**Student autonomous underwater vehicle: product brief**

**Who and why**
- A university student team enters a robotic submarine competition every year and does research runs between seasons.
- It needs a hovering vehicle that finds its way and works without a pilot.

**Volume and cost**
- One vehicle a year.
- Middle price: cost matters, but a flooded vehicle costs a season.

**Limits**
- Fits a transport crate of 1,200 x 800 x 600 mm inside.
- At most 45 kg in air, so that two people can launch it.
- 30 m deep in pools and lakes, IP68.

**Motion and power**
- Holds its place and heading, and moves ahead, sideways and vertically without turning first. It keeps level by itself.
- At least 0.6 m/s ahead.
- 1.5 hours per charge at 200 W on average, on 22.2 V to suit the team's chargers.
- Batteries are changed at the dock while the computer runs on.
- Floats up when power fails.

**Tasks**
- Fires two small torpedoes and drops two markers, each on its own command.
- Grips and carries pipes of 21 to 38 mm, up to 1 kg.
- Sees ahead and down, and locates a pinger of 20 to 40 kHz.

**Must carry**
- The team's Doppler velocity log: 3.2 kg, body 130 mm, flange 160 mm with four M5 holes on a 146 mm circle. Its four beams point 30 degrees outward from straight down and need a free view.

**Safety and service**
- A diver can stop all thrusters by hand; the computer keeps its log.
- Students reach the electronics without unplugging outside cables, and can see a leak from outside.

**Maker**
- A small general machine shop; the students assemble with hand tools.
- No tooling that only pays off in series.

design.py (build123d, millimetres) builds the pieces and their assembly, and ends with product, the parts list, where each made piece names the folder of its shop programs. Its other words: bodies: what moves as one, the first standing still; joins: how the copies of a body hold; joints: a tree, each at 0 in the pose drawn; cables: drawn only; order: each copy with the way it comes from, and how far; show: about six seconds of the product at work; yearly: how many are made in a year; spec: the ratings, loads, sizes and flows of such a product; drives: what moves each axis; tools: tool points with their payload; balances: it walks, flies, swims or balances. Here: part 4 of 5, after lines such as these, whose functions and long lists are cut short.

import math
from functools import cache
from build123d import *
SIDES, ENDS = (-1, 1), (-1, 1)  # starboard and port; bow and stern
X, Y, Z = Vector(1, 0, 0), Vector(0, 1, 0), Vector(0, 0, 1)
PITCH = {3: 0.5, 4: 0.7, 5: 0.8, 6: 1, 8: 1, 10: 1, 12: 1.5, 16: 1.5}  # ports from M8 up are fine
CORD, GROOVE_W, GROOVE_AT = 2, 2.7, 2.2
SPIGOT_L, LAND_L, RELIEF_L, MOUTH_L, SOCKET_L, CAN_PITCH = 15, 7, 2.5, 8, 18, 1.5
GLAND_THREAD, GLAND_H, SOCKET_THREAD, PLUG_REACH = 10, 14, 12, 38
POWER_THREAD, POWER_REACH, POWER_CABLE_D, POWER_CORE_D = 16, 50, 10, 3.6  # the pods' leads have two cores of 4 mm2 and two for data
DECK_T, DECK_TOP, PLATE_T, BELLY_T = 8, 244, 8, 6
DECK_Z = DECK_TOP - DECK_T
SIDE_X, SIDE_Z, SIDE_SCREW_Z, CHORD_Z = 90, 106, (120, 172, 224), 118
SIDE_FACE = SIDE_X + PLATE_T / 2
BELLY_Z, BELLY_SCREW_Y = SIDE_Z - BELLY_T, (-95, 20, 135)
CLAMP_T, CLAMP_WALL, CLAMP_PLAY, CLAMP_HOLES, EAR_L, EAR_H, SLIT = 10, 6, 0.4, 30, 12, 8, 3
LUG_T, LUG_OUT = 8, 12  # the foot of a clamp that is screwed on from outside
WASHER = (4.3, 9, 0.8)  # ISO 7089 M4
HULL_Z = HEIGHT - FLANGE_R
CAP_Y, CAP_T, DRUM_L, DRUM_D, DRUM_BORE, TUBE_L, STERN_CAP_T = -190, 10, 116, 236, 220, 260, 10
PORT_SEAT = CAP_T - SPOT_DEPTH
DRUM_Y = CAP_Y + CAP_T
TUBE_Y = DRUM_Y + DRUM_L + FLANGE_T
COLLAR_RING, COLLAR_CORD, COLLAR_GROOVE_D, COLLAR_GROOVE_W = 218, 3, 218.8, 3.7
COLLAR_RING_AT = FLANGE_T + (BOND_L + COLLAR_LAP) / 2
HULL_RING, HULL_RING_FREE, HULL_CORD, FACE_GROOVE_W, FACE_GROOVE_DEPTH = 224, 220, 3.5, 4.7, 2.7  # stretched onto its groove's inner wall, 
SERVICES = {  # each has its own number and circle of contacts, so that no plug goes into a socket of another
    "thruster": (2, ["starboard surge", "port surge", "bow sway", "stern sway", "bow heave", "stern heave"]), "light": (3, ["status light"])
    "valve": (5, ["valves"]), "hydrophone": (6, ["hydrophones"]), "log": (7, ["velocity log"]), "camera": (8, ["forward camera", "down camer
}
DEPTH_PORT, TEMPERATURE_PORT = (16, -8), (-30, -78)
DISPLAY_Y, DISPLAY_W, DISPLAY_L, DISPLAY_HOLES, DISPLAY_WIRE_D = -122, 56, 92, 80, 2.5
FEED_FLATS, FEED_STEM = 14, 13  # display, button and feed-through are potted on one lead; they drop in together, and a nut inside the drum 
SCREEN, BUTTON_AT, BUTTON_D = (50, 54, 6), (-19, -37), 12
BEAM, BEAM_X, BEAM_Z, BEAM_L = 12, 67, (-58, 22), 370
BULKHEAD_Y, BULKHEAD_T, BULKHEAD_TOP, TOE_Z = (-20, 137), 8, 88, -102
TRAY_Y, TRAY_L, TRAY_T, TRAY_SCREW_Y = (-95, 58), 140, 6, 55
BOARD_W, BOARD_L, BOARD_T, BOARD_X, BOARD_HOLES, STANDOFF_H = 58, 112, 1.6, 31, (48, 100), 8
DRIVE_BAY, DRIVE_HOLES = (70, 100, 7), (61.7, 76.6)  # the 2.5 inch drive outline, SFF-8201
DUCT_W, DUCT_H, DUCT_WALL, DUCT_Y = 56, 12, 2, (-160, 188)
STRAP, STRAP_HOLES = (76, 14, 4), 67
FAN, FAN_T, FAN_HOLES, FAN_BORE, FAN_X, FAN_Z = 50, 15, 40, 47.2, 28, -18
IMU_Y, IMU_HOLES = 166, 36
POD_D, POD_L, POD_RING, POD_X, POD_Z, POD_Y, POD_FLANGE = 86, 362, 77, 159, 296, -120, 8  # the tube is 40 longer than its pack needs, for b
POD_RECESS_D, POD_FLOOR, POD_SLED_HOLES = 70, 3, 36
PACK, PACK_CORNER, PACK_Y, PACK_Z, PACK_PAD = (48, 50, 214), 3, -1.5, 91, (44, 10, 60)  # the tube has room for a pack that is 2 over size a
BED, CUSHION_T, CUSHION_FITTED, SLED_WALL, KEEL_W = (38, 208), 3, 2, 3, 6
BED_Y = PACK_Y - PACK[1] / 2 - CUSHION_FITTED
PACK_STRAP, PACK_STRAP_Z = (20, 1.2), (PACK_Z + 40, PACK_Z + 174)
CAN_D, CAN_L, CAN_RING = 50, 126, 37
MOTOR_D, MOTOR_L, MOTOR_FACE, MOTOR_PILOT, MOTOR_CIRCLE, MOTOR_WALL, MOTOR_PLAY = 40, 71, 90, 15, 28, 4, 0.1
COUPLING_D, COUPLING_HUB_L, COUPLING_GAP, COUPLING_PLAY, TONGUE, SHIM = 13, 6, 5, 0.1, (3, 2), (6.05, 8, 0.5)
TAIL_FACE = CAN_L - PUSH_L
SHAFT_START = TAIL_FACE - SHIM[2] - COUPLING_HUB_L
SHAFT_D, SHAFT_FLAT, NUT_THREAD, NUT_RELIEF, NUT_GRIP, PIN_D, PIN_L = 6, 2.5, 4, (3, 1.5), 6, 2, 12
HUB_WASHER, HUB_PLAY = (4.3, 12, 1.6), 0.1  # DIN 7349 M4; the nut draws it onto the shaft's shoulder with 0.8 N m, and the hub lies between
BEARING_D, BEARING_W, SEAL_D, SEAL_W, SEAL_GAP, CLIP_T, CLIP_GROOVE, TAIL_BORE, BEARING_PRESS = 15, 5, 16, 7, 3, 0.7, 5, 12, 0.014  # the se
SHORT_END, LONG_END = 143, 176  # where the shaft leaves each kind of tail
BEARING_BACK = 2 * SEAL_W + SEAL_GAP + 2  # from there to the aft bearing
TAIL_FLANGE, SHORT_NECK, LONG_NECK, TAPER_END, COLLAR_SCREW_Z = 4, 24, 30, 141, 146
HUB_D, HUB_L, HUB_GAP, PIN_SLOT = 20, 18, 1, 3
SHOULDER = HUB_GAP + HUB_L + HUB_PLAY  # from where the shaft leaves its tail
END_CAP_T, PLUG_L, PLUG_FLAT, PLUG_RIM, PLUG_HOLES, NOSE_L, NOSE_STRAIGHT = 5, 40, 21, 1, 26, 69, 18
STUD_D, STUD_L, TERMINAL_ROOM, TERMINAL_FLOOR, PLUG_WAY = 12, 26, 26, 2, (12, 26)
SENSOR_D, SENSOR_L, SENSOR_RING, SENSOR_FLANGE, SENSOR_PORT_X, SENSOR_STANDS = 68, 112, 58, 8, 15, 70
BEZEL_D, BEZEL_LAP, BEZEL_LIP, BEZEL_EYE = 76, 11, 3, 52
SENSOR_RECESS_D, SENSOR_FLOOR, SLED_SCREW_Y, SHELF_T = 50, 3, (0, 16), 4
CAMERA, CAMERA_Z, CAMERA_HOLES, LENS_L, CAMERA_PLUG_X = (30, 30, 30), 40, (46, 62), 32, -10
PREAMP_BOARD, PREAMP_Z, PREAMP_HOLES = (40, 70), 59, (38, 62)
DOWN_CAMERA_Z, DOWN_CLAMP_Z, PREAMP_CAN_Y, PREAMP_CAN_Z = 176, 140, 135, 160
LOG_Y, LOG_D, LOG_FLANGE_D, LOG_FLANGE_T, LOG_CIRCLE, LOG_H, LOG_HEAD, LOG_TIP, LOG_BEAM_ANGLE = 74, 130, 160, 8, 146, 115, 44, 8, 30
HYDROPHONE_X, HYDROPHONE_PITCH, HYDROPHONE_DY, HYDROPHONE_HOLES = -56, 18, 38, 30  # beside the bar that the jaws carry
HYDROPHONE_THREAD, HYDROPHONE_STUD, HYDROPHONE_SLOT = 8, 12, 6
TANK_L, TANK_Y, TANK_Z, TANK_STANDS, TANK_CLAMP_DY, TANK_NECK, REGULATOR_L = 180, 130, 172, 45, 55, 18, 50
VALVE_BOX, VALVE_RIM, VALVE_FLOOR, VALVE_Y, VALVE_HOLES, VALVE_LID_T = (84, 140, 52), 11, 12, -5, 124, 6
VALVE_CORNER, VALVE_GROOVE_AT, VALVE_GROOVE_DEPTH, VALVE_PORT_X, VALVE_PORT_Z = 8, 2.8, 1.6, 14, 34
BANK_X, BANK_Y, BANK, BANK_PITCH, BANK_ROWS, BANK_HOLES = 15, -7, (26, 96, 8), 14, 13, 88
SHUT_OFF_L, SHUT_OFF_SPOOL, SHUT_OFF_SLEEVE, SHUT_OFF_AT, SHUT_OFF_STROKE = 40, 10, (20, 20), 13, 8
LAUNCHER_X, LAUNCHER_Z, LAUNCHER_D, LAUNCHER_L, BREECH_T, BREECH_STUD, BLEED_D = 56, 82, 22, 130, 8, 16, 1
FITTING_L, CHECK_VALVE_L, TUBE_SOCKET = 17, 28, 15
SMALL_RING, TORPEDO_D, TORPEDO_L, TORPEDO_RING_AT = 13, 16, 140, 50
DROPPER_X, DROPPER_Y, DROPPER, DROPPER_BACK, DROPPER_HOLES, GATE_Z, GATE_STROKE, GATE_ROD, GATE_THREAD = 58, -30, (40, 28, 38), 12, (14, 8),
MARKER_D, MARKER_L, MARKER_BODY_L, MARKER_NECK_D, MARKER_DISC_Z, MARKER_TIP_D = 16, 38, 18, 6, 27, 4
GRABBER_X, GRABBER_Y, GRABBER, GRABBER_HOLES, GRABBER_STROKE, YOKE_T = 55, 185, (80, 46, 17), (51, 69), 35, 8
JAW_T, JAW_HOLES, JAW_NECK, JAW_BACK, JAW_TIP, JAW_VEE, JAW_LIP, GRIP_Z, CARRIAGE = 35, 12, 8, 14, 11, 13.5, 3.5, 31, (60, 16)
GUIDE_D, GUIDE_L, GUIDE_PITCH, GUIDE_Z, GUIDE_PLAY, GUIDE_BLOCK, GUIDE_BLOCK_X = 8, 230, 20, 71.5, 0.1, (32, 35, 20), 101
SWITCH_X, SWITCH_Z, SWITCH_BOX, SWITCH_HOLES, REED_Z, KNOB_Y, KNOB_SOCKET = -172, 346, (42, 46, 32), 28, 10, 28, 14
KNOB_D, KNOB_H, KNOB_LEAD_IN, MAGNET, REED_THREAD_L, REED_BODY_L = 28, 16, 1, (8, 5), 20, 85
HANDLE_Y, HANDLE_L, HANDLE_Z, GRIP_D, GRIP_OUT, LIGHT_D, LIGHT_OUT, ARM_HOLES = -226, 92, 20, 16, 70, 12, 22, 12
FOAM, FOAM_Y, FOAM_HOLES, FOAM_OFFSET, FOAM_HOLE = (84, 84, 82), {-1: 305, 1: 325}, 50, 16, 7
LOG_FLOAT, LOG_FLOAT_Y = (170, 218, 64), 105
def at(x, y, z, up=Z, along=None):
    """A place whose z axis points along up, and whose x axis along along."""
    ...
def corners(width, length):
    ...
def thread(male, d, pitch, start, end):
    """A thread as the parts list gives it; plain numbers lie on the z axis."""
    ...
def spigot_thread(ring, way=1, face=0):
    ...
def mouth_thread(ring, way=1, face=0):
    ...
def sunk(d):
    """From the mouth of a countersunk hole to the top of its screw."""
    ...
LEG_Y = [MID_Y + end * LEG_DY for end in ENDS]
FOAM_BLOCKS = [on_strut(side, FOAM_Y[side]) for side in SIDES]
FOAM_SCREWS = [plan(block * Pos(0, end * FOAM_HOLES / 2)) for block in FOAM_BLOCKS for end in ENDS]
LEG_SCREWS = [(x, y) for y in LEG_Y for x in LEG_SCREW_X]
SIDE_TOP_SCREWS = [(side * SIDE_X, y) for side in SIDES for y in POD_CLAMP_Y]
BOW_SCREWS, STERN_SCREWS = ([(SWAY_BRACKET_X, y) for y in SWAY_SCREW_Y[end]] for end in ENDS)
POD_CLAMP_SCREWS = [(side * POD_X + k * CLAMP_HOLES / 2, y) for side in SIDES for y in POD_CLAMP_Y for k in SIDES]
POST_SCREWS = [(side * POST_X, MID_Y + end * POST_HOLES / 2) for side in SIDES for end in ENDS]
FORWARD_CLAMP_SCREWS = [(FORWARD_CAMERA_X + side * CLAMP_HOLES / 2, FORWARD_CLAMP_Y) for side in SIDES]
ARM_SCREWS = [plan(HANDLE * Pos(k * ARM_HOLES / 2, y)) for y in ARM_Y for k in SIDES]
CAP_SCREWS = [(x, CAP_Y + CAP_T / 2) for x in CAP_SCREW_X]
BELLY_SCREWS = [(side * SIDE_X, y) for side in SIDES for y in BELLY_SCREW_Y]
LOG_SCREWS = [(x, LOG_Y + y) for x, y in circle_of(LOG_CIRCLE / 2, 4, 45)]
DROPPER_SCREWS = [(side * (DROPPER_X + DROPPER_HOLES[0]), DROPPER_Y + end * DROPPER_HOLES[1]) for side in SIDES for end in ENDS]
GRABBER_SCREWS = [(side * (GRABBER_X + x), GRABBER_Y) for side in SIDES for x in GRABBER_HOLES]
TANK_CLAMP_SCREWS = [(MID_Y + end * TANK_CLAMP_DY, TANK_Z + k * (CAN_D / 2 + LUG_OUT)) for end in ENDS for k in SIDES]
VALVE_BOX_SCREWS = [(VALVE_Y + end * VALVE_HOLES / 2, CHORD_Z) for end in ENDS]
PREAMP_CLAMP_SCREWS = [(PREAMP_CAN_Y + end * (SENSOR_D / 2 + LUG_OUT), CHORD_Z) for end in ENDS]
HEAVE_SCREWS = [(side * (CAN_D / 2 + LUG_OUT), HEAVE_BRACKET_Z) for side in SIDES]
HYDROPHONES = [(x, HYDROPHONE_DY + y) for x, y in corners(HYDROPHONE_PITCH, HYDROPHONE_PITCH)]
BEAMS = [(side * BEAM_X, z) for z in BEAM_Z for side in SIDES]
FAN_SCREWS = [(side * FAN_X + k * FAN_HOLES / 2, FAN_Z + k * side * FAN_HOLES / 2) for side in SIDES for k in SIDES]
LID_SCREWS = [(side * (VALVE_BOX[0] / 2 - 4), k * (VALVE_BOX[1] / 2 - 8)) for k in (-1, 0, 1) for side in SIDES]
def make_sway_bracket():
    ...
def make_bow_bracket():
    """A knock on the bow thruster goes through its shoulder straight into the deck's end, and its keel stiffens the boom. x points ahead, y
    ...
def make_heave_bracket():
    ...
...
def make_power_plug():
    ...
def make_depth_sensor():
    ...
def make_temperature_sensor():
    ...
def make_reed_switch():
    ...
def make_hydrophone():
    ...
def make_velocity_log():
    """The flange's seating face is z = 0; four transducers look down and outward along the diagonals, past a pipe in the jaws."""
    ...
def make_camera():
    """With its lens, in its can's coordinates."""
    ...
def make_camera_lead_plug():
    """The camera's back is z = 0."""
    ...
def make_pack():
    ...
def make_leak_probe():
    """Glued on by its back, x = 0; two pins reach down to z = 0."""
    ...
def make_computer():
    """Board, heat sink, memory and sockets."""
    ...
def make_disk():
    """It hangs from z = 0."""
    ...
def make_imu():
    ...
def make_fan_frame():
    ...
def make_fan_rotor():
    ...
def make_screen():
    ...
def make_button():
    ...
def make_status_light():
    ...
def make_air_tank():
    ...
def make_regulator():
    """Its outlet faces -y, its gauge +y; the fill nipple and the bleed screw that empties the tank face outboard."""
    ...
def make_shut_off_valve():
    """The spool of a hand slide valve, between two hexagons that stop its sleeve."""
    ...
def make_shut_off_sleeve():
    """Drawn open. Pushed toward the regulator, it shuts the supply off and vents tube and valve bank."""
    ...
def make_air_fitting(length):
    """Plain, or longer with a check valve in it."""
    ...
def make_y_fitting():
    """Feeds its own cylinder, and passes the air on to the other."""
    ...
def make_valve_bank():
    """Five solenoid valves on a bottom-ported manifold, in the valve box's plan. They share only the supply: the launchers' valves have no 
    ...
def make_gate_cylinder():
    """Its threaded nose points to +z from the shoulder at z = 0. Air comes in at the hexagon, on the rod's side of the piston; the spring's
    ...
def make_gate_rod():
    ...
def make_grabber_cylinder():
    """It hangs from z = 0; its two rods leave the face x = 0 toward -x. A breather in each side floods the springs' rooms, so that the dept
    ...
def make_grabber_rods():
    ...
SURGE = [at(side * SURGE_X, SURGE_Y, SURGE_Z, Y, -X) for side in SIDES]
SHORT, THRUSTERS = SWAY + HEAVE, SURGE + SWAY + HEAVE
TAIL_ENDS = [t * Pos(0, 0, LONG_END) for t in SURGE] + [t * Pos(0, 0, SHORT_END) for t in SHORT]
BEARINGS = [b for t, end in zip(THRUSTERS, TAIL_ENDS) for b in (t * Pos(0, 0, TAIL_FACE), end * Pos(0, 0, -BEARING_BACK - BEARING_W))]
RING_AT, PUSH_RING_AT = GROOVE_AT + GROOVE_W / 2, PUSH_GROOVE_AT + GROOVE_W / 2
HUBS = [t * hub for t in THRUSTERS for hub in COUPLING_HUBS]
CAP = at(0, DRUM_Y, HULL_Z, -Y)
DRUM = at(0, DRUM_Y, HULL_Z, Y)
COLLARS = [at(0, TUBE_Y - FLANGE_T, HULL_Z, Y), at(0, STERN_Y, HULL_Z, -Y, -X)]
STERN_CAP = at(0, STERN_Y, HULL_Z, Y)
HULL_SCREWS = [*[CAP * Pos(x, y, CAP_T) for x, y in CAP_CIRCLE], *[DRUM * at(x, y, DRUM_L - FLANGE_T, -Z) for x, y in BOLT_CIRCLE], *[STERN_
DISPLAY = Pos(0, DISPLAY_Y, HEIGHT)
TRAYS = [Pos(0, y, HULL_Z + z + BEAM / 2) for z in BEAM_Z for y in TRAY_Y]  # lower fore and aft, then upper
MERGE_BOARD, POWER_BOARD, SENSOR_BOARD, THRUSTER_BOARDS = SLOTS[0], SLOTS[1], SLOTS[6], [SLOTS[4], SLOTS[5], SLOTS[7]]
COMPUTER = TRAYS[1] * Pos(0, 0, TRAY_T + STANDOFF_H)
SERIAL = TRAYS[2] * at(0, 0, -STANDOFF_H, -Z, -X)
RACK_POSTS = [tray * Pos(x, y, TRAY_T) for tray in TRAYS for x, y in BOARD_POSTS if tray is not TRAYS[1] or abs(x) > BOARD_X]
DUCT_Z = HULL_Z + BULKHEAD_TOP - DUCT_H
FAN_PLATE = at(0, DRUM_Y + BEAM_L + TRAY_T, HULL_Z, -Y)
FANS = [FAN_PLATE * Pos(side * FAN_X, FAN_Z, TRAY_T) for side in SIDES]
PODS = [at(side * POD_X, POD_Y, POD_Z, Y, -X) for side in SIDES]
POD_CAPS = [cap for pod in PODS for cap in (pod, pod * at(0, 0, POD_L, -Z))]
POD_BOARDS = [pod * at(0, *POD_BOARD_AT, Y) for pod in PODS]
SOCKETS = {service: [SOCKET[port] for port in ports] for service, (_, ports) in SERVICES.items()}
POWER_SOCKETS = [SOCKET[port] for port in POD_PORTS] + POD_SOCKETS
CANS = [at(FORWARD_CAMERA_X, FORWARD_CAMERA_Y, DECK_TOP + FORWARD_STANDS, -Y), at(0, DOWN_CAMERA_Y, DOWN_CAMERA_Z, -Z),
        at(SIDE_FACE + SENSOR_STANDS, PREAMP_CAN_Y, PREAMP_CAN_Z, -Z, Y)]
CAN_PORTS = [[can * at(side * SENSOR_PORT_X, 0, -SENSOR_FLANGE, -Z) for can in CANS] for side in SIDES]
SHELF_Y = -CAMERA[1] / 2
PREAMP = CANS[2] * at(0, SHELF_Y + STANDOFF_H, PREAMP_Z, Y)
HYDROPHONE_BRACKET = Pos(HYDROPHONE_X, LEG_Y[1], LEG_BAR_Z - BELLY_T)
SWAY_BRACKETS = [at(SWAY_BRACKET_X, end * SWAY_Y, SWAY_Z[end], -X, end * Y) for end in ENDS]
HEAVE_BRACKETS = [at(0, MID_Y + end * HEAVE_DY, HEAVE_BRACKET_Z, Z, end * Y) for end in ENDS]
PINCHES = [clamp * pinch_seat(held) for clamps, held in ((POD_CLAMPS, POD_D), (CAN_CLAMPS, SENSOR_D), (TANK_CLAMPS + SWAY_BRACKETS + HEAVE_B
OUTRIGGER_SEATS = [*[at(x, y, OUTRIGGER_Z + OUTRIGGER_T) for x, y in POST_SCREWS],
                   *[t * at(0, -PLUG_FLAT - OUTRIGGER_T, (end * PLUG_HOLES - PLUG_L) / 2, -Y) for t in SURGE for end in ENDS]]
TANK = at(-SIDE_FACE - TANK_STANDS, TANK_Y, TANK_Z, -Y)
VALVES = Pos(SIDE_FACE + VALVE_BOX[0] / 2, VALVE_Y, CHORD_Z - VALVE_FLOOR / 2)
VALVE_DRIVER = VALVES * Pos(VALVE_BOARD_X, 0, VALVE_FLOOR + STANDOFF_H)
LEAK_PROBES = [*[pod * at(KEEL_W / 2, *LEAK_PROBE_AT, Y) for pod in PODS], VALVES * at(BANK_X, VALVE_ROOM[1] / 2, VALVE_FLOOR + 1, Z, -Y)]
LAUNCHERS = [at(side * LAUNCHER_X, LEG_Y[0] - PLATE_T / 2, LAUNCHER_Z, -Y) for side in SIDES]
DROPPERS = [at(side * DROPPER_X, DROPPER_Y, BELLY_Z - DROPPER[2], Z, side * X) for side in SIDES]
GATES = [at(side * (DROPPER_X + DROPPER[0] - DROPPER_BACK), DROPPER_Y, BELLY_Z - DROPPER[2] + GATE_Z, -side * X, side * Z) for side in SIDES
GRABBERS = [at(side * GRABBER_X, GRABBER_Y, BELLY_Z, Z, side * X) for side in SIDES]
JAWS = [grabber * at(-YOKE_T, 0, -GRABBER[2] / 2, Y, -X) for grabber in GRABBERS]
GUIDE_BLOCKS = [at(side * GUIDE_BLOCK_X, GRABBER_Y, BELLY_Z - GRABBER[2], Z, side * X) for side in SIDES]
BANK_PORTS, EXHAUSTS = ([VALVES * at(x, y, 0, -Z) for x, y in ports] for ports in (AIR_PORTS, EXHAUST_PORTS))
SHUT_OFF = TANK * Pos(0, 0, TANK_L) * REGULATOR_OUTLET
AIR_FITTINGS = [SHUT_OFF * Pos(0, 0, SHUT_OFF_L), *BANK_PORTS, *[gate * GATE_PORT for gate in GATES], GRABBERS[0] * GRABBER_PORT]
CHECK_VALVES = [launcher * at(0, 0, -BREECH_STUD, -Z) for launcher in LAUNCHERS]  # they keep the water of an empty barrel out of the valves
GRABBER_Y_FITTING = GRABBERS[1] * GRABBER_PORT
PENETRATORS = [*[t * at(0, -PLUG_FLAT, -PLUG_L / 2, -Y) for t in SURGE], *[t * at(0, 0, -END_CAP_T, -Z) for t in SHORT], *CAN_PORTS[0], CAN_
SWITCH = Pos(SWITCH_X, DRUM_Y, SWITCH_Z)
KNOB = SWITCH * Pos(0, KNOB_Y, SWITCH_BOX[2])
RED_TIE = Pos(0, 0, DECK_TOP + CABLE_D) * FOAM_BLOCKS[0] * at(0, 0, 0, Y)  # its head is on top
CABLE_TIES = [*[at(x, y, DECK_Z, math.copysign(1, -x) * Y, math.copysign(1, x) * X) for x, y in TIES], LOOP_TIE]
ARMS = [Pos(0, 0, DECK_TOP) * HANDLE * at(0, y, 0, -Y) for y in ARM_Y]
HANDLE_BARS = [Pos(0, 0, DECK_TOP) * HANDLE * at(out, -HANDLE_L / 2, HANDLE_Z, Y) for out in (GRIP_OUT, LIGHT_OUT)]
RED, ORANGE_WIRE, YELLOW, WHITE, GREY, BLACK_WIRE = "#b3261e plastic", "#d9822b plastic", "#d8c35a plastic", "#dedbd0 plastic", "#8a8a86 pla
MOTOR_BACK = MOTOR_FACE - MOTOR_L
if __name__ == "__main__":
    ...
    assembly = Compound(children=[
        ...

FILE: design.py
        SWAY_BRACKETS[0] * make_bow_bracket(),  # Bow bracket-1
        SWAY_BRACKETS[1] * make_sway_bracket(),  # Sway bracket-1
        *[place * make_heave_bracket() for place in HEAVE_BRACKETS],  # Heave bracket
        *[place * make_cap_screw(4, 16) for place in PINCHES],  # Pinch screw
        *[at(x, y, DECK_TOP) * make_cap_screw(4, 16) for x, y in LEG_SCREWS + SIDE_TOP_SCREWS + BOW_SCREWS],  # Deck screw
        *[Pos(x, y, DECK_TOP) * sunk(4) * make_flat_screw(4, 16) for x, y in STERN_SCREWS],  # Stern screw
        *[at(x, y, DECK_Z, -Z) * make_cap_screw(4, 16) for x, y in POST_SCREWS + FORWARD_CLAMP_SCREWS + ARM_SCREWS],  # Fitting screw
        *[at(x, y, DECK_Z, -Z) * make_cap_screw(4, 14) for x, y in POD_CLAMP_SCREWS],  # Pod clamp screw
        *[at(side * SIDE_X, y + end * PLATE_T / 2, z, end * Y) * make_cap_screw(4, 16) for y, end in zip(LEG_Y, ENDS) for side in SIDES for z in SIDE_SCREW_Z],  # Leg screw
        *[at(x, y + end * (PLATE_T / 2 + LUG_T), z, end * Y) * make_cap_screw(5, 16) for y, end in zip(LEG_Y, ENDS) for x, z in HEAVE_SCREWS],  # Heave screw

        *[at(side * CLAMP_HOLES / 2, LEG_Y[0] - PLATE_T / 2, DOWN_CLAMP_Z, -Y) * make_cap_screw(4, 16) for side in SIDES],  # Down clamp screw
        *[at(-SIDE_FACE - LUG_T, y, z, -X) * make_cap_screw(4, 16) for y, z in TANK_CLAMP_SCREWS],  # Tank clamp screw
        *[at(SIDE_FACE + LUG_T, y, z, X) * make_cap_screw(4, 16) for y, z in PREAMP_CLAMP_SCREWS],  # Port side screw
        *[at(SIDE_FACE + VALVE_BOX[0], y, z, X) * make_cap_screw(5, 90) for y, z in VALVE_BOX_SCREWS],  # Valve box screw
        *[at(x, y, BELLY_Z, -Z) * make_cap_screw(4, 16) for x, y in BELLY_SCREWS],  # Belly screw
        *[place * make_ring(*WASHER) for place in OUTRIGGER_SEATS],  # Outrigger washer
        *[place * Pos(0, 0, WASHER[2]) * make_cap_screw(4, 20) for place in OUTRIGGER_SEATS],  # Outrigger screw
        *[place * make_cable_tie() for place in CABLE_TIES],  # Cable tie
        RED_TIE * make_cable_tie(),  # Red tie-1
        *[place * make_handle_arm() for place in ARMS],  # Handle arm
        HANDLE_BARS[0] * make_handle_grip(),  # Handle grip-1
        HANDLE_BARS[1] * make_status_light(),  # Status light-1
        *[bar * at(0, 0, z, way * Z) * make_cap_screw(4, 16) for z, way in ((-PLATE_T, -1), (HANDLE_L + PLATE_T, 1)) for bar in HANDLE_BARS],  # Handle screw
        *[Pos(0, 0, DECK_Z - FOAM[2]) * place * make_trim_foam() for place in FOAM_BLOCKS],  # Trim foam
        *[at(x, y, DECK_Z - FOAM[2], -Z) * make_ring(5.3, 25, 1.5) for x, y in FOAM_SCREWS],  # Foam washer
        *[at(x, y, DECK_Z - FOAM[2] - 1.5, -Z) * make_cap_screw(5, 90) for x, y in FOAM_SCREWS],  # Foam screw
        at(0, LEG_Y[0] - PLATE_T / 2, 0, -Y) * make_bow_float(),  # Bow float-1
        *[Pos(0, 0, SIDE_Z + k * LOG_FLOAT[2]) * make_log_float() for k in range(2)],  # Log float

        CAP * make_connector_cap(),  # Connector cap-1
        DRUM * make_drum(),  # Drum-1
        at(0, TUBE_Y, HULL_Z, Y) * make_hull_tube(),  # Hull tube-1
        *[place * make_collar() for place in COLLARS],  # Collar
        STERN_CAP * make_stern_cap(),  # Stern cap-1
        *[place * Pos(0, 0, COLLAR_RING_AT) * make_o_ring(COLLAR_RING, COLLAR_CORD) for place in COLLARS],  # Collar O-ring
        *[place * Pos(0, 0, FACE_GROOVE_DEPTH / 2) * make_o_ring(HULL_RING, HULL_CORD) for place in (DRUM, *COLLARS)],  # Hull O-ring
        *[place * make_cap_screw(4, 16) for place in HULL_SCREWS],  # Hull screw
        *[at(x, y, DECK_Z, -Z) * make_cap_screw(5, 16) for x, y in CAP_SCREWS],  # Cap foot screw
        *[place * make_socket("thruster") for place in SOCKETS["thruster"]],  # Socket
        *[place * make_plug("thruster") for place in SOCKETS["thruster"]],  # Plug
        *[place * make_socket("switch") for place in SOCKETS["switch"]],  # Switch socket
        *[place * make_plug("switch") for place in SOCKETS["switch"]],  # Switch plug
        *[place * make_socket("valve") for place in SOCKETS["valve"]],  # Valve socket
        *[place * make_plug("valve") for place in SOCKETS["valve"]],  # Valve plug
        *[place * make_socket("light") for place in SOCKETS["light"]],  # Light socket
        *[place * make_plug("light") for place in SOCKETS["light"]],  # Light plug
        *[place * make_socket("hydrophone") for place in SOCKETS["hydrophone"]],  # Hydrophone socket
        *[place * make_plug("hydrophone") for place in SOCKETS["hydrophone"]],  # Hydrophone plug
        *[place * make_socket("log") for place in SOCKETS["log"]],  # Log socket
        *[place * make_plug("log") for place in SOCKETS["log"]],  # Log plug
        *[place * make_socket("camera") for place in SOCKETS["camera"]],  # Camera socket
        *[place * make_plug("camera") for place in SOCKETS["camera"]],  # Camera plug
        *[place * make_socket("tether") for place in SOCKETS["tether"]],  # Tether socket
        *[place * make_plug("tether") for place in SOCKETS["tether"]],  # Tether plug
        *[place * make_power_socket() for place in POWER_SOCKETS],  # Power socket
        *[place * make_power_plug() for place in POWER_SOCKETS],  # Power plug
        CAP * Pos(*DEPTH_PORT, PORT_SEAT) * make_depth_sensor(),  # Depth sensor-1
        CAP * Pos(*TEMPERATURE_PORT, PORT_SEAT) * make_temperature_sensor(),  # Temperature sensor-1
        *[place * make_vent_plug() for place in (DRUM * DRUM_VENT, *CAN_PORTS[1][:2])],  # Vent plug
        DRUM * DISPLAY_PORT * make_feed_through(),  # Display feed-through-1
        at(0, DISPLAY_Y, HULL_Z + math.sqrt(DRUM_BORE ** 2 - FEED_FLATS ** 2) / 2, -Z) * make_nut(GLAND_THREAD, FEED_FLATS, 3),  # Feed-through nut-1
        DISPLAY * make_display_housing(),  # Display housing-1
        DISPLAY * make_screen(),  # Display-1
        DISPLAY * Pos(*BUTTON_AT) * make_button(),  # Start button-1
        *[at(0, DISPLAY_Y + end * DISPLAY_HOLES / 2, HULL_Z + DRUM_D / 2 + 8) * make_cap_screw(3, 12) for end in ENDS],  # Display screw
        SWITCH * make_switch_box(),  # Switch box-1
        SWITCH * at(0, 0, REED_Z, -Y) * make_reed_switch(),  # Reed switch-1
        *[SWITCH * at(side * SWITCH_HOLES / 2, -CAP_T, REED_Z, -Y) * make_cap_screw(4, 20) for side in SIDES],  # Switch screw
        KNOB * make_kill_knob(),  # Kill knob-1
        KNOB * Pos(0, 0, 0.5 - KNOB_SOCKET) * make_magnet(),  # Magnet-1
        KNOB * Pos(0, 0, -KNOB_SOCKET / 3) * make_o_ring(SMALL_RING),  # Knob O-ring-1

        *[at(x, DRUM_Y, HULL_Z + z, Y) * make_rack_beam() for x, z in BEAMS],  # Rack beam
        *[CAP * Pos(x, z, PORT_SEAT) * make_ring(6.7, 11, 1) for x, z in BEAMS],  # Bonded seal
        *[CAP * Pos(x, z, PORT_SEAT + 1) * make_cap_screw(6, 25) for x, z in BEAMS],  # Beam screw
        *[at(0, y, HULL_Z, -Y) * make_rack_bulkhead() for y in BULKHEAD_Y],  # Rack bulkhead
        *[at(x + math.copysign(BEAM / 2, x), y, HULL_Z + z, X * math.copysign(1, x)) * make_cap_screw(3, 20) for x, z in BEAMS for y in BULKHEAD_Y],  # Bulkhead screw
        *[place * make_rack_tray() for place in TRAYS],  # Rack tray
        *[tray * Pos(x, y, TRAY_T) * make_cap_screw(3, 12) for tray in TRAYS for x, y in corners(2 * BEAM_X, 2 * TRAY_SCREW_Y)],  # Tray screw
        *[place * make_standoff() for place in RACK_POSTS],  # Standoff
        *[place * Pos(0, 0, STANDOFF_H + BOARD_T) * make_cap_screw(3, 6) for place in RACK_POSTS],  # Board screw
        MERGE_BOARD * make_merge_board(),  # Merge board-1
        POWER_BOARD * make_power_board(),  # Power board-1
        SENSOR_BOARD * make_sensor_board(),  # Sensor board-1
        *[place * make_thruster_board() for place in THRUSTER_BOARDS],  # Thruster board
        COMPUTER * make_computer(),  # Computer-1
        SERIAL * make_serial_board(),  # Serial board-1
        *[SERIAL * at(x, y, 0, -Z) * make_standoff() for x, y in SERIAL_BOARD_SCREWS],  # Serial standoff
        *[SERIAL * Pos(x, y, BOARD_T) * make_nut(3, 5.5, 2.4) for x, y in SERIAL_BOARD_SCREWS],  # Serial nut
        TRAYS[3] * make_disk(),  # Disk-1
        *[tray * Pos(x, y, TRAY_T) * make_cap_screw(3, 10) for tray in TRAYS[2:] for x, y in corners(*DRIVE_HOLES)],  # Bay screw
        Pos(0, 0, DUCT_Z) * make_wire_duct(),  # Wire duct-1
        *[Pos(0, y, DUCT_Z + DUCT_WALL) * make_cap_screw(3, 10) for y in BULKHEAD_Y],  # Duct screw
        *[Pos(0, y, HULL_Z + BULKHEAD_TOP) * make_duct_strap() for y in BULKHEAD_Y],  # Duct strap
        *[Pos(side * STRAP_HOLES / 2, y, HULL_Z + BULKHEAD_TOP + STRAP[2]) * make_cap_screw(3, 12) for y in BULKHEAD_Y for side in SIDES],  # Strap screw
        Pos(0, IMU_Y, DUCT_Z + DUCT_WALL) * make_imu(),  # Inertial unit-1
        *[Pos(side * IMU_HOLES / 2, IMU_Y, DUCT_Z + DUCT_WALL + 3) * make_cap_screw(3, 8) for side in SIDES],  # Inertial unit screw
        *[at(side * IMU_HOLES / 2, IMU_Y, DUCT_Z, -Z) * make_nut(3, 5.5, 1.5) for side in SIDES],  # Inertial unit nut
        FAN_PLATE * make_fan_plate(),  # Fan plate-1
        *[FAN_PLATE * at(x, z, 0, -Z) * make_cap_screw(4, 16) for x, z in BEAMS],  # Fan plate screw
        *[place * make_fan_frame() for place in FANS],  # Fan frame
        *[place * make_fan_rotor() for place in FANS],  # Fan rotor
        *[FAN_PLATE * Pos(x, z, TRAY_T + FAN_T) * make_cap_screw(4, 25) for x, z in FAN_SCREWS],  # Fan screw
        *[FAN_PLATE * at(x, z, 0, -Z) * make_nut(4, 7, 3.2) for x, z in FAN_SCREWS],  # Fan nut

        *[place * make_pod_tube() for place in PODS],  # Pod tube
        *[place * make_pod_cap() for place in POD_CAPS],  # Pod cap
        *[place * Pos(0, 0, RING_AT) * make_o_ring(POD_RING) for place in POD_CAPS],  # Pod O-ring
        *[place * make_pod_sled() for place in PODS],  # Pod sled
        *[pod * Pos(side * POD_SLED_HOLES / 2, 0, POD_FLOOR + 4) * make_cap_screw(3, 10) for pod in PODS for side in SIDES],  # Pod sled screw
        *[pod * at(0, BED_Y, PACK_Z + BED[1] / 2, Y) * make_pack_cushion() for pod in PODS],  # Pack cushion
        *[pod * Pos(0, PACK_Y, PACK_Z) * make_pack() for pod in PODS],  # Battery pack
        *[pod * Pos(0, 0, z) * make_pack_strap() for pod in PODS for z in PACK_STRAP_Z],  # Pack strap
        *[cap * Pos(0, 0, POD_FLOOR) * make_pack_pad() for cap in POD_CAPS[1::2]],  # Pack pad
        *[cap * at(0, 0, -POD_FLANGE, -Z) * make_relief_valve(POWER_THREAD) for cap in POD_CAPS[1::2]],  # Pod relief valve
        *[place * make_pod_board() for place in POD_BOARDS],  # Pod board
        *[board * Pos(x, y, BOARD_T) * make_tapping_screw() for board in POD_BOARDS for x, y in POD_BOARD_SCREWS],  # Pod board screw
        *[place * make_leak_probe() for place in LEAK_PROBES],  # Leak probe

        *[t * make_motor_can() for t in THRUSTERS],  # Motor can
        *[t * Pos(0, 0, MOTOR_FACE) * make_motor_case() for t in THRUSTERS],  # Motor case
        *[t * Pos(0, 0, MOTOR_FACE) * make_motor_rotor() for t in THRUSTERS],  # Motor rotor
        *[t * Pos(x, y, MOTOR_FACE + MOTOR_WALL) * make_cap_screw(3, 8) for t in THRUSTERS for x, y in MOTOR_SCREWS],  # Motor screw
        *[t * Pos(0, 0, MOTOR_BACK) * make_motor_plug() for t in THRUSTERS],  # Motor plug
        *[hub * make_coupling_hub() for hub in HUBS],  # Coupling hub
        *[t * Pos(0, 0, SHAFT_START - COUPLING_GAP / 2) * make_coupling_disc() for t in THRUSTERS],  # Coupling disc
        *[hub * SET_SCREW_SEAT * make_set_screw() for hub in HUBS],  # Set screw
        *[t * Pos(0, 0, TAIL_FACE - SHIM[2]) * make_ring(*SHIM) for t in THRUSTERS],  # Bearing shim
        *[t * Pos(0, 0, z) * make_o_ring(CAN_RING) for t in THRUSTERS for z in (PUSH_RING_AT, CAN_L - PUSH_RING_AT)],  # Thruster O-ring
        *[t * screw * sunk(3) * make_flat_screw(3, 8) for t in THRUSTERS for screw in FRONT_SCREWS + TAIL_SCREWS],  # Closure screw
        *[t * make_surge_tail() for t in SURGE],  # Surge tail
        *[t * make_short_tail() for t in SHORT],  # Short tail
        *[t * make_surge_shaft() for t in SURGE],  # Surge shaft
        *[t * make_short_shaft() for t in SHORT],  # Short shaft
        *[place * make_ring(SHAFT_D, 8.9, BEARING_W) for place in BEARINGS],  # Bearing inner ring
        *[place * make_ring(9.4, BEARING_D, BEARING_W) for place in BEARINGS],  # Bearing outer ring
        *[end * Pos(0, 0, -BEARING_BACK) * make_e_clip() for end in TAIL_ENDS],  # E-clip
        *[end * Pos(0, 0, z) * make_shaft_seal() for end in TAIL_ENDS for z in (-2 * SEAL_W - SEAL_GAP, -SEAL_W)],  # Shaft seal
        *[end * Pos(0, 0, -SEAL_W - SEAL_GAP) * make_seal_spacer() for end in TAIL_ENDS],  # Seal spacer
        *[end * at(-PIN_L / 2, 0, HUB_GAP + PIN_SLOT - PIN_D / 2, X) * make_pin() for end in TAIL_ENDS],  # Propeller pin
        TAIL_ENDS[0] * Pos(0, 0, HUB_GAP) * make_starboard_propeller(),  # Starboard propeller-1
        TAIL_ENDS[1] * Pos(0, 0, HUB_GAP) * make_port_propeller(),  # Port propeller-1
        *[end * Pos(0, 0, HUB_GAP) * make_short_propeller() for end in TAIL_ENDS[2:]],  # Short propeller
        *[end * Pos(0, 0, SHOULDER) * make_ring(*HUB_WASHER) for end in TAIL_ENDS],  # Propeller washer
        *[end * Pos(0, 0, SHOULDER + HUB_WASHER[2]) * make_dome_nut() for end in TAIL_ENDS],  # Propeller nut
        *[t * make_shroud() for t in SURGE],  # Shroud
        *[t * screw * make_cap_screw(3, 8) for t in SURGE for screw in COLLAR_SCREWS],  # Shroud screw
        *[t * make_nozzle() for t in SHORT],  # Nozzle
        *[t * Pos(x, y, CAN_L + TAIL_FLANGE + 3) * make_cap_screw(3, 8) for t in SHORT for x, y in NOZZLE_SCREWS],  # Nozzle screw
        *[t * make_nose_plug() for t in SURGE],  # Nose plug
        *[t * at(0, 0, -PLUG_L, -Z) * make_nose() for t in SURGE],  # Nose
        *[t * make_end_cap() for t in SHORT],  # End cap
        *[place * make_penetrator() for place in PENETRATORS],  # Penetrator

        *[place * make_sensor_can() for place in CANS],  # Sensor can
        *[place * make_sensor_cap() for place in CANS],  # Sensor cap
        *[can * Pos(0, 0, SENSOR_L - MOUTH_L) * make_window() for can in CANS],  # Window
        *[can * Pos(0, 0, SENSOR_L) * make_bezel() for can in CANS],  # Bezel
        *[can * Pos(0, 0, z) * make_o_ring(SENSOR_RING) for can in CANS for z in (RING_AT, SENSOR_L - MOUTH_L / 2)],  # Can O-ring
        *[place * make_sensor_sled() for place in CANS],  # Sensor sled
        *[can * Pos(0, y, SENSOR_FLOOR + SHELF_T) * make_cap_screw(3, 10) for can in CANS for y in SLED_SCREW_Y],  # Sled screw
        *[can * at(0, SHELF_Y - SHELF_T, z, -Y) * make_cap_screw(3, 8) for can in CANS[:2] for z in CAMERA_HOLES],  # Camera screw
        *[place * make_camera() for place in CANS[:2]],  # Camera
        *[can * Pos(CAMERA_PLUG_X, 0, CAMERA_Z) * make_camera_lead_plug() for can in CANS[:2]],  # Camera lead plug
        PREAMP * make_hydrophone_board(),  # Hydrophone board-1
        *[CANS[2] * at(0, SHELF_Y - SHELF_T, z, -Y) * make_nut(3, 5.5, 1.5) for z in PREAMP_HOLES],  # Shelf nut
        *[CANS[2] * at(0, SHELF_Y, z, Y) * make_standoff() for z in PREAMP_HOLES],  # Shelf standoff
        *[PREAMP * Pos(x, y, BOARD_T) * make_cap_screw(3, 6) for x, y in PREAMP_BOARD_SCREWS],  # Hydrophone board screw
        HYDROPHONE_BRACKET * make_hydrophone_bracket(),  # Hydrophone bracket-1
        *[HYDROPHONE_BRACKET * at(side * HYDROPHONE_HOLES / 2, 0, 0, -Z) * make_cap_screw(4, 16) for side in SIDES],  # Hydrophone bracket screw
        *[HYDROPHONE_BRACKET * at(x, y, 0, -Z) * make_hydrophone() for x, y in HYDROPHONES],  # Hydrophone
        *[HYDROPHONE_BRACKET * Pos(x, y, BELLY_T) * make_nut(HYDROPHONE_THREAD, 13, 4) for x, y in HYDROPHONES],  # Hydrophone nut
        Pos(0, LOG_Y, BELLY_Z) * make_velocity_log(),  # Velocity log-1
        *[at(x, y, BELLY_Z - LOG_FLANGE_T, -Z) * make_cap_screw(5, 14) for x, y in LOG_SCREWS],  # Log screw

        TANK * make_air_tank(),  # Air tank-1
        TANK * Pos(0, 0, TANK_L) * make_regulator(),  # Regulator-1
        SHUT_OFF * make_shut_off_valve(),  # Shut-off valve-1
        SHUT_OFF * make_shut_off_sleeve(),  # Shut-off sleeve-1
        VALVES * make_valve_box(),  # Valve box-1
        VALVES * Pos(0, 0, VALVE_BOX[2]) * make_valve_lid(),  # Valve lid-1
        VALVES * Pos(0, 0, VALVE_BOX[2] - VALVE_GROOVE_DEPTH / 2) * make_lid_ring(),  # Lid O-ring-1
        *[VALVES * Pos(x, y, VALVE_BOX[2] + VALVE_LID_T) * make_cap_screw(3, 12) for x, y in LID_SCREWS],  # Lid screw
        VALVES * Pos(0, 0, VALVE_FLOOR) * make_valve_bank(),  # Valve bank-1
        *[VALVES * Pos(x, y, VALVE_FLOOR + BANK[2]) * make_cap_screw(3, 14) for x, y in BANK_SCREWS],  # Bank screw
        VALVE_DRIVER * make_valve_board(),  # Valve board-1
        *[VALVE_DRIVER * Pos(x, y, -STANDOFF_H) * make_standoff() for x, y in VALVE_BOARD_SCREWS],  # Valve standoff
        *[VALVE_DRIVER * Pos(x, y, BOARD_T) * make_cap_screw(3, 6) for x, y in VALVE_BOARD_SCREWS],  # Valve board screw
        VALVES * VALVE_PORTS[1] * make_relief_valve(GLAND_THREAD),  # Box relief valve-1
        *[place * make_exhaust_valve() for place in EXHAUSTS],  # Exhaust valve
        *[place * make_air_fitting(FITTING_L) for place in AIR_FITTINGS],  # Air fitting
        *[place * make_air_fitting(CHECK_VALVE_L) for place in CHECK_VALVES],  # Check valve
        GRABBER_Y_FITTING * make_y_fitting(),  # Y fitting-1
        *[place * make_launcher() for place in LAUNCHERS],  # Launcher
        *[launcher * at(0, 0, -PLATE_T, -Z) * make_nut(STUD_D, 18, 6) for launcher in LAUNCHERS],  # Launcher nut
        *[launcher * Pos(0, 0, BREECH_T) * make_torpedo() for launcher in LAUNCHERS],  # Torpedo
        *[launcher * Pos(0, 0, BREECH_T + TORPEDO_RING_AT) * make_o_ring(SMALL_RING) for launcher in LAUNCHERS],  # Torpedo O-ring
        *[place * make_dropper() for place in DROPPERS],  # Dropper
        *[at(x, y, SIDE_Z) * make_cap_screw(4, 16) for x, y in DROPPER_SCREWS],  # Dropper screw
        *[place * make_gate_cylinder() for place in GATES],  # Gate cylinder
        *[place * make_gate_rod() for place in GATES],  # Gate rod
        *[dropper * Pos(0, 0, GATE_Z + GATE_ROD / 2 - MARKER_DISC_Z) * make_marker() for dropper in DROPPERS],  # Marker
        *[place * make_grabber_cylinder() for place in GRABBERS],  # Grabber cylinder
        *[place * make_grabber_rods() for place in GRABBERS],  # Grabber rods

        *[place * make_guide_block() for place in GUIDE_BLOCKS],  # Guide block
        *[at(-GUIDE_L / 2, GRABBER_Y + end * GUIDE_PITCH / 2, GUIDE_Z, X) * make_guide_rod() for end in ENDS],  # Guide rod
        *[at(x, y, BELLY_Z - GRABBER[2] - GUIDE_BLOCK[2], -Z) * make_cap_screw(4, 45) for x, y in GRABBER_SCREWS],  # Grabber screw
        *[place * make_jaw() for place in JAWS],  # Jaw
        *[jaw * at(JAW_NECK, 0, end * JAW_HOLES / 2, X) * make_cap_screw(3, 14) for jaw in JAWS for end in ENDS],  # Jaw screw
    ])


# ---------------------------------------------------------------- the product
ALUMINIUM, ACETAL, STAINLESS = "aluminium 6061-T6", "acetal (POM)", "stainless steel 316"
BLACK, ORANGE, BLACK_PLASTIC = "#17181b anodised aluminium", "#c8552a anodised aluminium", "black plastic"
STUD_PITCH, BEZEL_PITCH = PITCH[STUD_D], CAN_PITCH


def made(name, material, finish, *threads):
    entry = {"folder": name.lower().replace(" ", "_"), "material": material, "finish": finish}
    return {name: entry | ({"threads": list(threads)} if threads else {})}


def unit(name, material, finish, grams, *threads):
    return {"bought": name, "material": material, "finish": finish, "grams": grams} | ({"threads": list(threads)} if threads else {})


def screws(size, *names, standard="ISO4762"):
    return {name: {"bought": f"{standard} {size}", "material": STAINLESS, "finish": "stainless steel"} for name in names}


def stub(d, length=8):
    return thread(True, d, PITCH[d], 0, -length)


def tapped(d, place, depth):
    return thread(False, d, PITCH[d], place.position, (place * Pos(0, 0, -depth)).position)


def connector(service, part):
    return part.capitalize() if service == "thruster" else f"{service.capitalize()} {part}"


def shaft_thread(end):
    *_, shoulder, tip = shaft_stations(end)
    return thread(True, NUT_THREAD, PITCH[NUT_THREAD], tip, shoulder + NUT_RELIEF[1])


# The motor has the data of a maxon RE 40 with the 48 V winding, run on 22.2 V
MOTOR = "brushed ironless DC motor 40 x 71, 0.06 N m/A, 1.13 ohm, 3.2 A, 0.19 N m at 2900 rpm on 22.2 V, short shaft with flat"
FAN_UNIT = "axial fan 50 x 50 x 15, 12 V, 1.4 W, 21 m3/h"
GATE_UNIT = "stainless air cylinder 10 x 15, nose M8 x 1, single acting, spring extended, port at the nose, O-ring seals that hold both ways, 34 N at 6 bar"
GRABBER_UNIT = "stainless twin-rod air cylinder 10 x 35, single acting, stainless return springs of 9 to 14 N in rooms that are open to the water, O-ring seals that hold both ways, 80 N at 6 bar"
SHUT_OFF_UNIT = "3/2 hand slide valve M5, vents its outlet when shut, pressure-balanced sleeve that its O-rings hold at either end, 10 bar"
PIECES = {
    **{k: v for name in ("Deck", "Leg frame", "Side plate", "Belly plate", "Outrigger post", "Pod clamp", "Can clamp", "Tank clamp", "Sway bracket", "Heave bracket", "Handle arm",
                         "Hydrophone bracket", "Connector cap", "Drum", "Collar", "Valve box", "Valve lid", "Dropper", "Bow bracket", "Forward clamp", "Hydrophone clamp", "Guide block",
                         "Motor can", "End cap", "Short tail", "Surge tail", "Guard") for k, v in made(name, ALUMINIUM, BLACK).items()},
    **{k: v for name in ("Cradle", "Rack bulkhead", "Rack tray", "Fan plate", "Seal spacer", "Jaw", "Switch box") for k, v in made(name, ACETAL, BLACK_PLASTIC).items()},
    **{k: v for name in ("Display housing", "Pod sled", "Sensor sled", "Shroud", "Nozzle", "Short propeller", "Port propeller", "Starboard propeller", "Torpedo")
       for k, v in made(name, "PA12", BLACK_PLASTIC).items()},
    **{k: v for name in ("Merge board", "Power board", "Sensor board", "Thruster board", "Pod board", "Valve board", "Hydrophone board", "Serial board") for k, v in made(name, "FR4", "green plastic").items()},
    **made("Outrigger", ACETAL, "white plastic"),
    **made("Handle grip", ALUMINIUM, ORANGE),
    **made("Trim foam", "foam", "#c9d6d2 plastic"),
    **made("Bow float", "foam", BLACK_PLASTIC),
    **made("Log float", "foam", BLACK_PLASTIC),
    **made("Pack pad", "foam", "dark grey plastic"),
    **made("Pack cushion", "foam", "dark grey plastic"),
    **made("Hull tube", "acrylic", "clear"),
    **made("Window", "acrylic", "clear"),
    **made("Stern cap", ALUMINIUM, BLACK),
    **made("Rack beam", ALUMINIUM, "aluminium"),
    **made("Wire duct", "aluminium 6063-T6", "#77746e anodised aluminium"),
    **made("Duct strap", ACETAL, "#ddd2a8 plastic"),
    **made("Kill knob", ALUMINIUM, "#c0281e anodised aluminium"),
    **made("Marker", STAINLESS, "stainless steel"),
    **made("Guide rod", STAINLESS, "stainless steel"),
    **made("Pod tube", ALUMINIUM, BLACK, mouth_thread(POD_RING), mouth_thread(POD_RING, -1, POD_L)),
    **made("Pod cap", ALUMINIUM, BLACK, spigot_thread(POD_RING)),
    **made("Nose plug", ALUMINIUM, BLACK, thread(True, STUD_D, STUD_PITCH, -PLUG_L - STUD_L, -PLUG_L - RELIEF_L)),
    **made("Nose", ACETAL, "#b9beb4 plastic", thread(False, STUD_D, STUD_PITCH, 0, STUD_L + 3)),
    **made("Short shaft", STAINLESS, "stainless steel", shaft_thread(SHORT_END)),
    **made("Surge shaft", STAINLESS, "stainless steel", shaft_thread(LONG_END)),
    **made("Sensor can", ALUMINIUM, BLACK, mouth_thread(SENSOR_RING), thread(True, SENSOR_D, BEZEL_PITCH, SENSOR_L, SENSOR_L - BEZEL_LAP - 2)),
    **made("Sensor cap", ALUMINIUM, ORANGE, spigot_thread(SENSOR_RING)),
    **made("Bezel", ALUMINIUM, ORANGE, thread(False, SENSOR_D, BEZEL_PITCH, -BEZEL_LAP, -3)),
    **made("Launcher", ALUMINIUM, BLACK, thread(True, STUD_D, STUD_PITCH, -BREECH_STUD, -4)),

    # Screws in and on the thrusters, set screws and plain nuts are set with medium threadlocker; the others in aluminium with anti-seize.
    **screws("M3x6", "Board screw", "Hydrophone board screw", "Valve board screw"),
    **screws("M3x8", "Motor screw", "Shroud screw", "Nozzle screw", "Camera screw", "Inertial unit screw"),
    **screws("M3x10", "Bay screw", "Duct screw", "Pod sled screw", "Sled screw"),
    **screws("M3x12", "Display screw", "Tray screw", "Strap screw", "Lid screw"),
    **screws("M3x14", "Bank screw", "Jaw screw"),
    **screws("M3x20", "Bulkhead screw"),
    **screws("M4x10", "Guard screw"),
    **screws("M4x14", "Pod clamp screw"),
    **screws("M4x16", "Pinch screw", "Deck screw", "Fitting screw", "Leg screw", "Down clamp screw", "Tank clamp screw", "Port side screw", "Belly screw", "Handle screw",
             "Hull screw", "Fan plate screw", "Hydrophone bracket screw", "Dropper screw"),
    **screws("M4x20", "Outrigger screw", "Switch screw"),
    **screws("M4x25", "Fan screw"),
    **screws("M4x45", "Grabber screw"),
    **screws("M5x14", "Log screw"),
    **screws("M5x16", "Cap foot screw", "Heave screw"),
    **screws("M5x90", "Valve box screw", "Foam screw"),
    **screws("M6x25", "Beam screw"),
    **screws("M3x8", "Closure screw", standard="ISO10642"),
    **screws("M4x10", "Cradle screw", standard="ISO10642"),
    **screws("M4x16", "Stern screw", standard="ISO10642"),
    "Pod board screw": {"bought": "TAPPING 2.9x9.5"},
    "Set screw": {"bought": "ISO4026 M3x4"},
    "Propeller nut": unit("self-locking cap nut M4 with nylon insert, DIN 986", "brass", "brass", 1.7, thread(False, NUT_THREAD, PITCH[NUT_THREAD], 0, NUT_GRIP + 1.5)),
    "Propeller washer": unit("thick washer M4, 4.3 x 12 x 1.6, DIN 7349, stainless", STAINLESS, "stainless steel", 1.3),
    "Launcher nut": {"bought": "ISO4035 M12x1.5", "material": STAINLESS, "finish": "stainless steel"},
    "Hydrophone nut": {"bought": "ISO4035 M8x1", "material": STAINLESS, "finish": "stainless steel"},
    "Feed-through nut": unit("thin panel nut M10x1, hexagon 14, 3 thick, brass", "brass", "brass", 2.2, thread(False, GLAND_THREAD, PITCH[GLAND_THREAD], 0, 3)),
    "Shelf nut": {"bought": "ISO4035 M3"},
    "Inertial unit nut": {"bought": "ISO4035 M3"},
    "Serial nut": {"bought": "ISO4032 M3"},
    "Fan nut": {"bought": "ISO4032 M4"},
    "Outrigger washer": {"bought": "ISO7089 M4", "material": STAINLESS, "finish": "stainless steel"},
    "Cable tie": unit("black UV-stabilised nylon tie, 4.8 wide, cut to length, 220 N", "pa66", BLACK_PLASTIC, 0.8),
    "Red tie": unit("red UV-stabilised nylon tie 4.8 x 300, left uncut, 220 N", "pa66", RED, 1.8) | {"flexible": True},
    "Pack strap": unit("hook-and-loop battery strap of elastic webbing, 20 x 250", "fabric", "black fabric", 4),
    "Coupling hub": unit("Oldham coupling hub 13 mm, bore 6, 0.5 N m", "aluminium", "aluminium", 1.8, tapped(3, SET_SCREW_SEAT, 3.5)),
    "Coupling disc": unit("Oldham coupling disc 13 mm, 0.5 N m, takes 1 mm of offset", ACETAL, BLACK_PLASTIC, 0.7),
    "Bearing shim": unit("shim washer 6 x 8 x 0.5, stainless", STAINLESS, "stainless steel", 0.1),
    "Motor plug": unit("keyed two-pole flag plug for tabs 2.8 x 0.5, 8 A", "brass contacts in nylon", "white plastic", 1.5),
    "Camera lead plug": unit("latching crimp plug JST GH, four poles, 1 A", "brass contacts in nylon", "white plastic", 0.2),
    "Propeller pin": {"bought": "ISO2338 2x12", "material": STAINLESS, "finish": "stainless steel"},
    "E-clip": {"bought": "DIN6799 5"},
    # Both rings are pressed, and the seats shrink in cold water, so the bearings are bought with the wider play C3
    "Bearing inner ring": {"bought": "BEARING 696", "clearance": "C3"},
    "Bearing outer ring": {"bought": "BEARING 696", "clearance": "C3"},
    "Magnet": {"bought": "MAGNET 8x5"},
    **{name: {"bought": f"ORING {bore}x{cord}", "material": "rubber NBR"} for name, bore, cord in (
        ("Hull O-ring", HULL_RING_FREE, HULL_CORD), ("Collar O-ring", COLLAR_RING, COLLAR_CORD), ("Pod O-ring", POD_RING, CORD), ("Thruster O-ring", CAN_RING, CORD),
        ("Can O-ring", SENSOR_RING, CORD), ("Knob O-ring", SMALL_RING, CORD), ("Torpedo O-ring", SMALL_RING, CORD))},
    "Lid O-ring": unit("O-ring 114 x 2, nitrile, laid in its groove", "rubber NBR", "black rubber", 1.4),
    "Shaft seal": unit("rotary shaft seal 6 x 16 x 7, type TCV with a short pressure lip, nbr, stainless spring, 5 bar", "rubber NBR", "black rubber", 2.7),
    "Bonded seal": unit("bonded seal M6, 6.7 x 11 x 1, nitrile, 400 bar", STAINLESS, "stainless steel", 0.4),
    "Foam washer": unit("penny washer M5, 25 x 1.5, stainless", STAINLESS, "stainless steel", 5.5),
    **{name: unit("brass board spacer M3, 8 high, with a stud of 6", "brass", "brass", 1.8, stub(3, 6), thread(False, 3, PITCH[3], STANDOFF_H, 2))
       for name in ("Standoff", "Shelf standoff", "Valve standoff", "Serial standoff")},

    "Motor case": unit(MOTOR, "steel", "zinc steel", 370, *[tapped(3, Pos(x, y), 6) for x, y in MOTOR_SCREWS]),
    "Motor rotor": unit(MOTOR, "steel and copper", "copper", 110),
    "Fan frame": unit(FAN_UNIT, "pbt, glass-filled", BLACK_PLASTIC, 18.6),
    "Fan rotor": unit(FAN_UNIT, "pbt, glass-filled", "dark grey plastic", 12.8),
    **{connector(service, "socket"): unit(f"wet-mate bulkhead connector socket M12 x 1.5, {count} contacts, keyed, with O-ring, 300 V, {10 if count < 5 else 5} A",
                                          "brass contacts in an anodised aluminium body", BLACK, 22, stub(SOCKET_THREAD), thread(True, 15, 1, 16, 6)) for service, (count, _) in SERVICES.items()},
    **{connector(service, "plug"): unit(f"wet-mate cable plug, {count} contacts, keyed, with locking sleeve, 300 V, {10 if count < 5 else 5} A",
                                        "brass contacts in an acetal body", BLACK_PLASTIC, 20, thread(False, 15, 1, 7, 17)) for service, (count, _) in SERVICES.items()},
    "Power socket": unit("wet-mate bulkhead connector socket M16 x 1.5, 2 power and 10 signal contacts, keyed, with O-ring, 300 V, 40 A", "brass contacts in an anodised aluminium body", BLACK, 40,
                         stub(POWER_THREAD), thread(True, 20, 1, 16, 6)),
    "Power plug": unit("wet-mate cable plug, 2 power and 10 signal contacts, two of them bridged, keyed, with locking sleeve, cable 10 mm, 300 V, 40 A", "brass contacts in an acetal body", BLACK_PLASTIC, 42,
                       thread(False, 20, 1, 7, 17)),
    "Penetrator": unit("potted cable penetrator M10 x 1, with O-ring, cable 6 mm", "anodised aluminium and epoxy", BLACK, 7, stub(GLAND_THREAD)),
    "Display feed-through": unit("potted low feed-through M10 x 1, with O-ring, cable 2.5 mm", "anodised aluminium and epoxy", BLACK, 4, stub(GLAND_THREAD, FEED_STEM)),
    "Vent plug": unit("vacuum test plug M10 x 1, with O-ring and a relief valve that opens at 0.5 bar", "brass", "brass", 12, stub(GLAND_THREAD, 7)),
    "Pod relief valve": unit("pressure relief valve M16 x 1.5, with O-ring, opens at 0.5 bar", "anodised aluminium", BLACK, 13, stub(POWER_THREAD)),
    "Box relief valve": unit("pressure relief valve M10 x 1, with O-ring, opens at 0.5 bar", "anodised aluminium", BLACK, 7, stub(GLAND_THREAD)),
    "Exhaust valve": unit("exhaust check valve M5, with O-ring, opens at 0.1 bar, holds 10 bar", "brass", "nickel", 8, stub(5, 4)),
    "Depth sensor": unit("pressure sensor 0 to 5 bar absolute, M12 x 1.5, with O-ring, 5 V, 5 mA", STAINLESS, "stainless steel", 40, stub(SOCKET_THREAD)),
    "Temperature sensor": unit("water temperature probe Pt1000, M12 x 1.5, with O-ring", STAINLESS, "stainless steel", 26, stub(SOCKET_THREAD)),
    "Reed switch": unit("potted two-channel reed switch M10 x 1 with moulded cable boot, two changeover contacts, 50 V, 0.25 A", "acetal and neoprene", BLACK_PLASTIC, 22, stub(GLAND_THREAD, REED_THREAD_L)),
    "Display": unit("potted status display module 50 x 54, 5 V, 0.2 W", "epoxy and glass", "#4b5247 plastic", 24),
    "Start button": unit("sealed piezo push button 12 mm, 24 V, 0.2 A", "anodised aluminium", "#5a1418 paint", 3),
    "Status light": unit("potted LED status bar 12 x 92, 12 V, 1 W", "epoxy", "#7d8f45 plastic", 14, tapped(4, at(0, 0, 0, -Z), 10), tapped(4, at(0, 0, HANDLE_L), 10)),
    "Hydrophone": unit("potted piezoceramic hydrophone 12 x 34, M8 x 1, 20 to 40 kHz", "polyurethane", BLACK_PLASTIC, 12, stub(HYDROPHONE_THREAD, HYDROPHONE_STUD)),
    "Velocity log": unit("Doppler velocity log, four beams, 24 V, 6 W", "anodised aluminium and polyurethane", "#22262b paint", 3200),
    "Camera": unit("colour machine-vision camera 30 x 30 x 30 with lens, USB 2 on a JST GH socket, 5 V, 2 W", "aluminium and glass", "#8e1c1c paint", 100, *[tapped(3, at(0, SHELF_Y, z, -Y), 6) for z in CAMERA_HOLES]),
    "Battery pack": unit("lithium polymer battery pack 6S, 22.2 V, 8.5 Ah, 40 A, with protection circuit, thermistor and balance lead", "lithium polymer cells", "#2a4f9e plastic", 1150),
    "Leak probe": unit("potted leak probe 3 x 8 x 12 with two gold-plated pins, 5 V", "epoxy", BLACK_PLASTIC, 1),
    "Computer": unit("Nano-ITX computer board with heat sink, 12 V, 30 W", "FR4 and aluminium", "#3f6b45 paint", 420),
    "Disk": unit("solid-state disk 2.5 inch, 5 V, 2 W", "aluminium", "dark grey paint", 75, *[tapped(3, Pos(x, y), 5) for x, y in corners(*DRIVE_HOLES)]),
    "Inertial unit": unit("inertial measurement unit with compass, 5 V, 0.4 W", "aluminium", "dark grey paint", 18),
    "Air tank": unit("aluminium air tank 0.21 litre, 207 bar, M18 x 1.5", "aluminium", BLACK, 400, thread(False, TANK_NECK, 1.5, TANK_L, TANK_L - 18)),
    "Regulator": unit("air regulator 207 bar to 6 bar over the water's pressure, with gauge, fill nipple, bleed screw, burst disc and a relief valve on its low side, M18 x 1.5", "brass", "nickel", 170,
                      thread(True, TANK_NECK, 1.5, 0, -14), tapped(5, REGULATOR_OUTLET, 6)),
    "Shut-off valve": unit(SHUT_OFF_UNIT, "brass", "nickel", 28, stub(5, 4), tapped(5, Pos(0, 0, SHUT_OFF_L), 6)),
    "Shut-off sleeve": unit(SHUT_OFF_UNIT, "anodised aluminium", BLACK, 10),
    "Valve bank": unit("manifold with two 2/2 and three 3/2 solenoid valves, normally shut, 24 V, 1 W each, 10 bar, 100 l/min, each exhaust piped by itself, with port O-rings", "aluminium", "aluminium", 170),
    "Air fitting": unit("push-in pneumatic fitting M5, 4 mm tube, straight, O-ring seal that holds both ways, 10 bar", "brass", "nickel", 7.7, stub(5, 4)),
    "Check valve": unit("push-in pneumatic check valve M5, 4 mm tube, free flow toward the thread, 10 bar", "brass", "nickel", 11, stub(5, 4)),
    "Y fitting": unit("push-in pneumatic Y fitting M5, two 4 mm tubes, O-ring seals that hold both ways, 10 bar", "brass", "nickel", 11, stub(5, 4)),
    "Gate cylinder": unit(GATE_UNIT, STAINLESS, "stainless steel", 45, thread(True, GATE_THREAD, PITCH[GATE_THREAD], 0, 8), tapped(5, GATE_PORT, 5)),
    "Gate rod": unit(GATE_UNIT, STAINLESS, "stainless steel", 6),
    "Grabber cylinder": unit(GRABBER_UNIT, "anodised aluminium", "aluminium", 140, tapped(5, GRABBER_PORT, 6)),
    "Grabber rods": unit(GRABBER_UNIT, STAINLESS, "stainless steel", 45, *[tapped(3, at(-YOKE_T, end * JAW_HOLES / 2, -GRABBER[2] / 2, -X), 7) for end in ENDS]),
}


def one(name, k=0):
    return f"{name}-{k + 1}"


def some(name, count, k=0, start=0):
    """The k-th set of count copies, after the first start."""
    return [one(name, start + k * count + i) for i in range(count)]


def put(copies, way=None, travel=30):
    step = {"put": [copies] if isinstance(copies, str) else copies}
    return step | ({"from": [round(v, 6) for v in way], "travel": travel} if way else {})


def led(copies, *moves):
    return {"put": [copies] if isinstance(copies, str) else copies, "path": [[round(v, 3) for v in move] for move in moves]}


def connectors(part):
    """The hull's sockets, or their plugs."""
    return [copy for service, places in SOCKETS.items() for copy in some(connector(service, part), len(places))] + some(connector("power", part), 2)


def stretched(ring):
    """An O-ring is opened over its land and let into the groove."""
    return {"put": [ring], "in_place": "opened"}


def tied(strap):
    return {"put": [strap], "in_place": "tied"}


def group(name, *steps):
    return {"group": name, "steps": list(steps)}


def axis_of(place):
    return place.z_axis.direction


def bearing(k):
    return [one("Bearing inner ring", k), one("Bearing outer ring", k)]


def thruster_parts(k):
    """Tail, shaft, propeller, ring, the ring's screws and front closure of a thruster."""
    if k < 2:
        return one("Surge tail", k), one("Surge shaft", k), one(("Starboard propeller", "Port propeller")[k]), one("Shroud", k), some("Shroud screw", 3, k), one("Nose plug", k)
    return *(one(name, k - 2) for name in ("Short tail", "Short shaft", "Short propeller", "Nozzle")), some("Nozzle screw", 3, k - 2), one("End cap", k - 2)
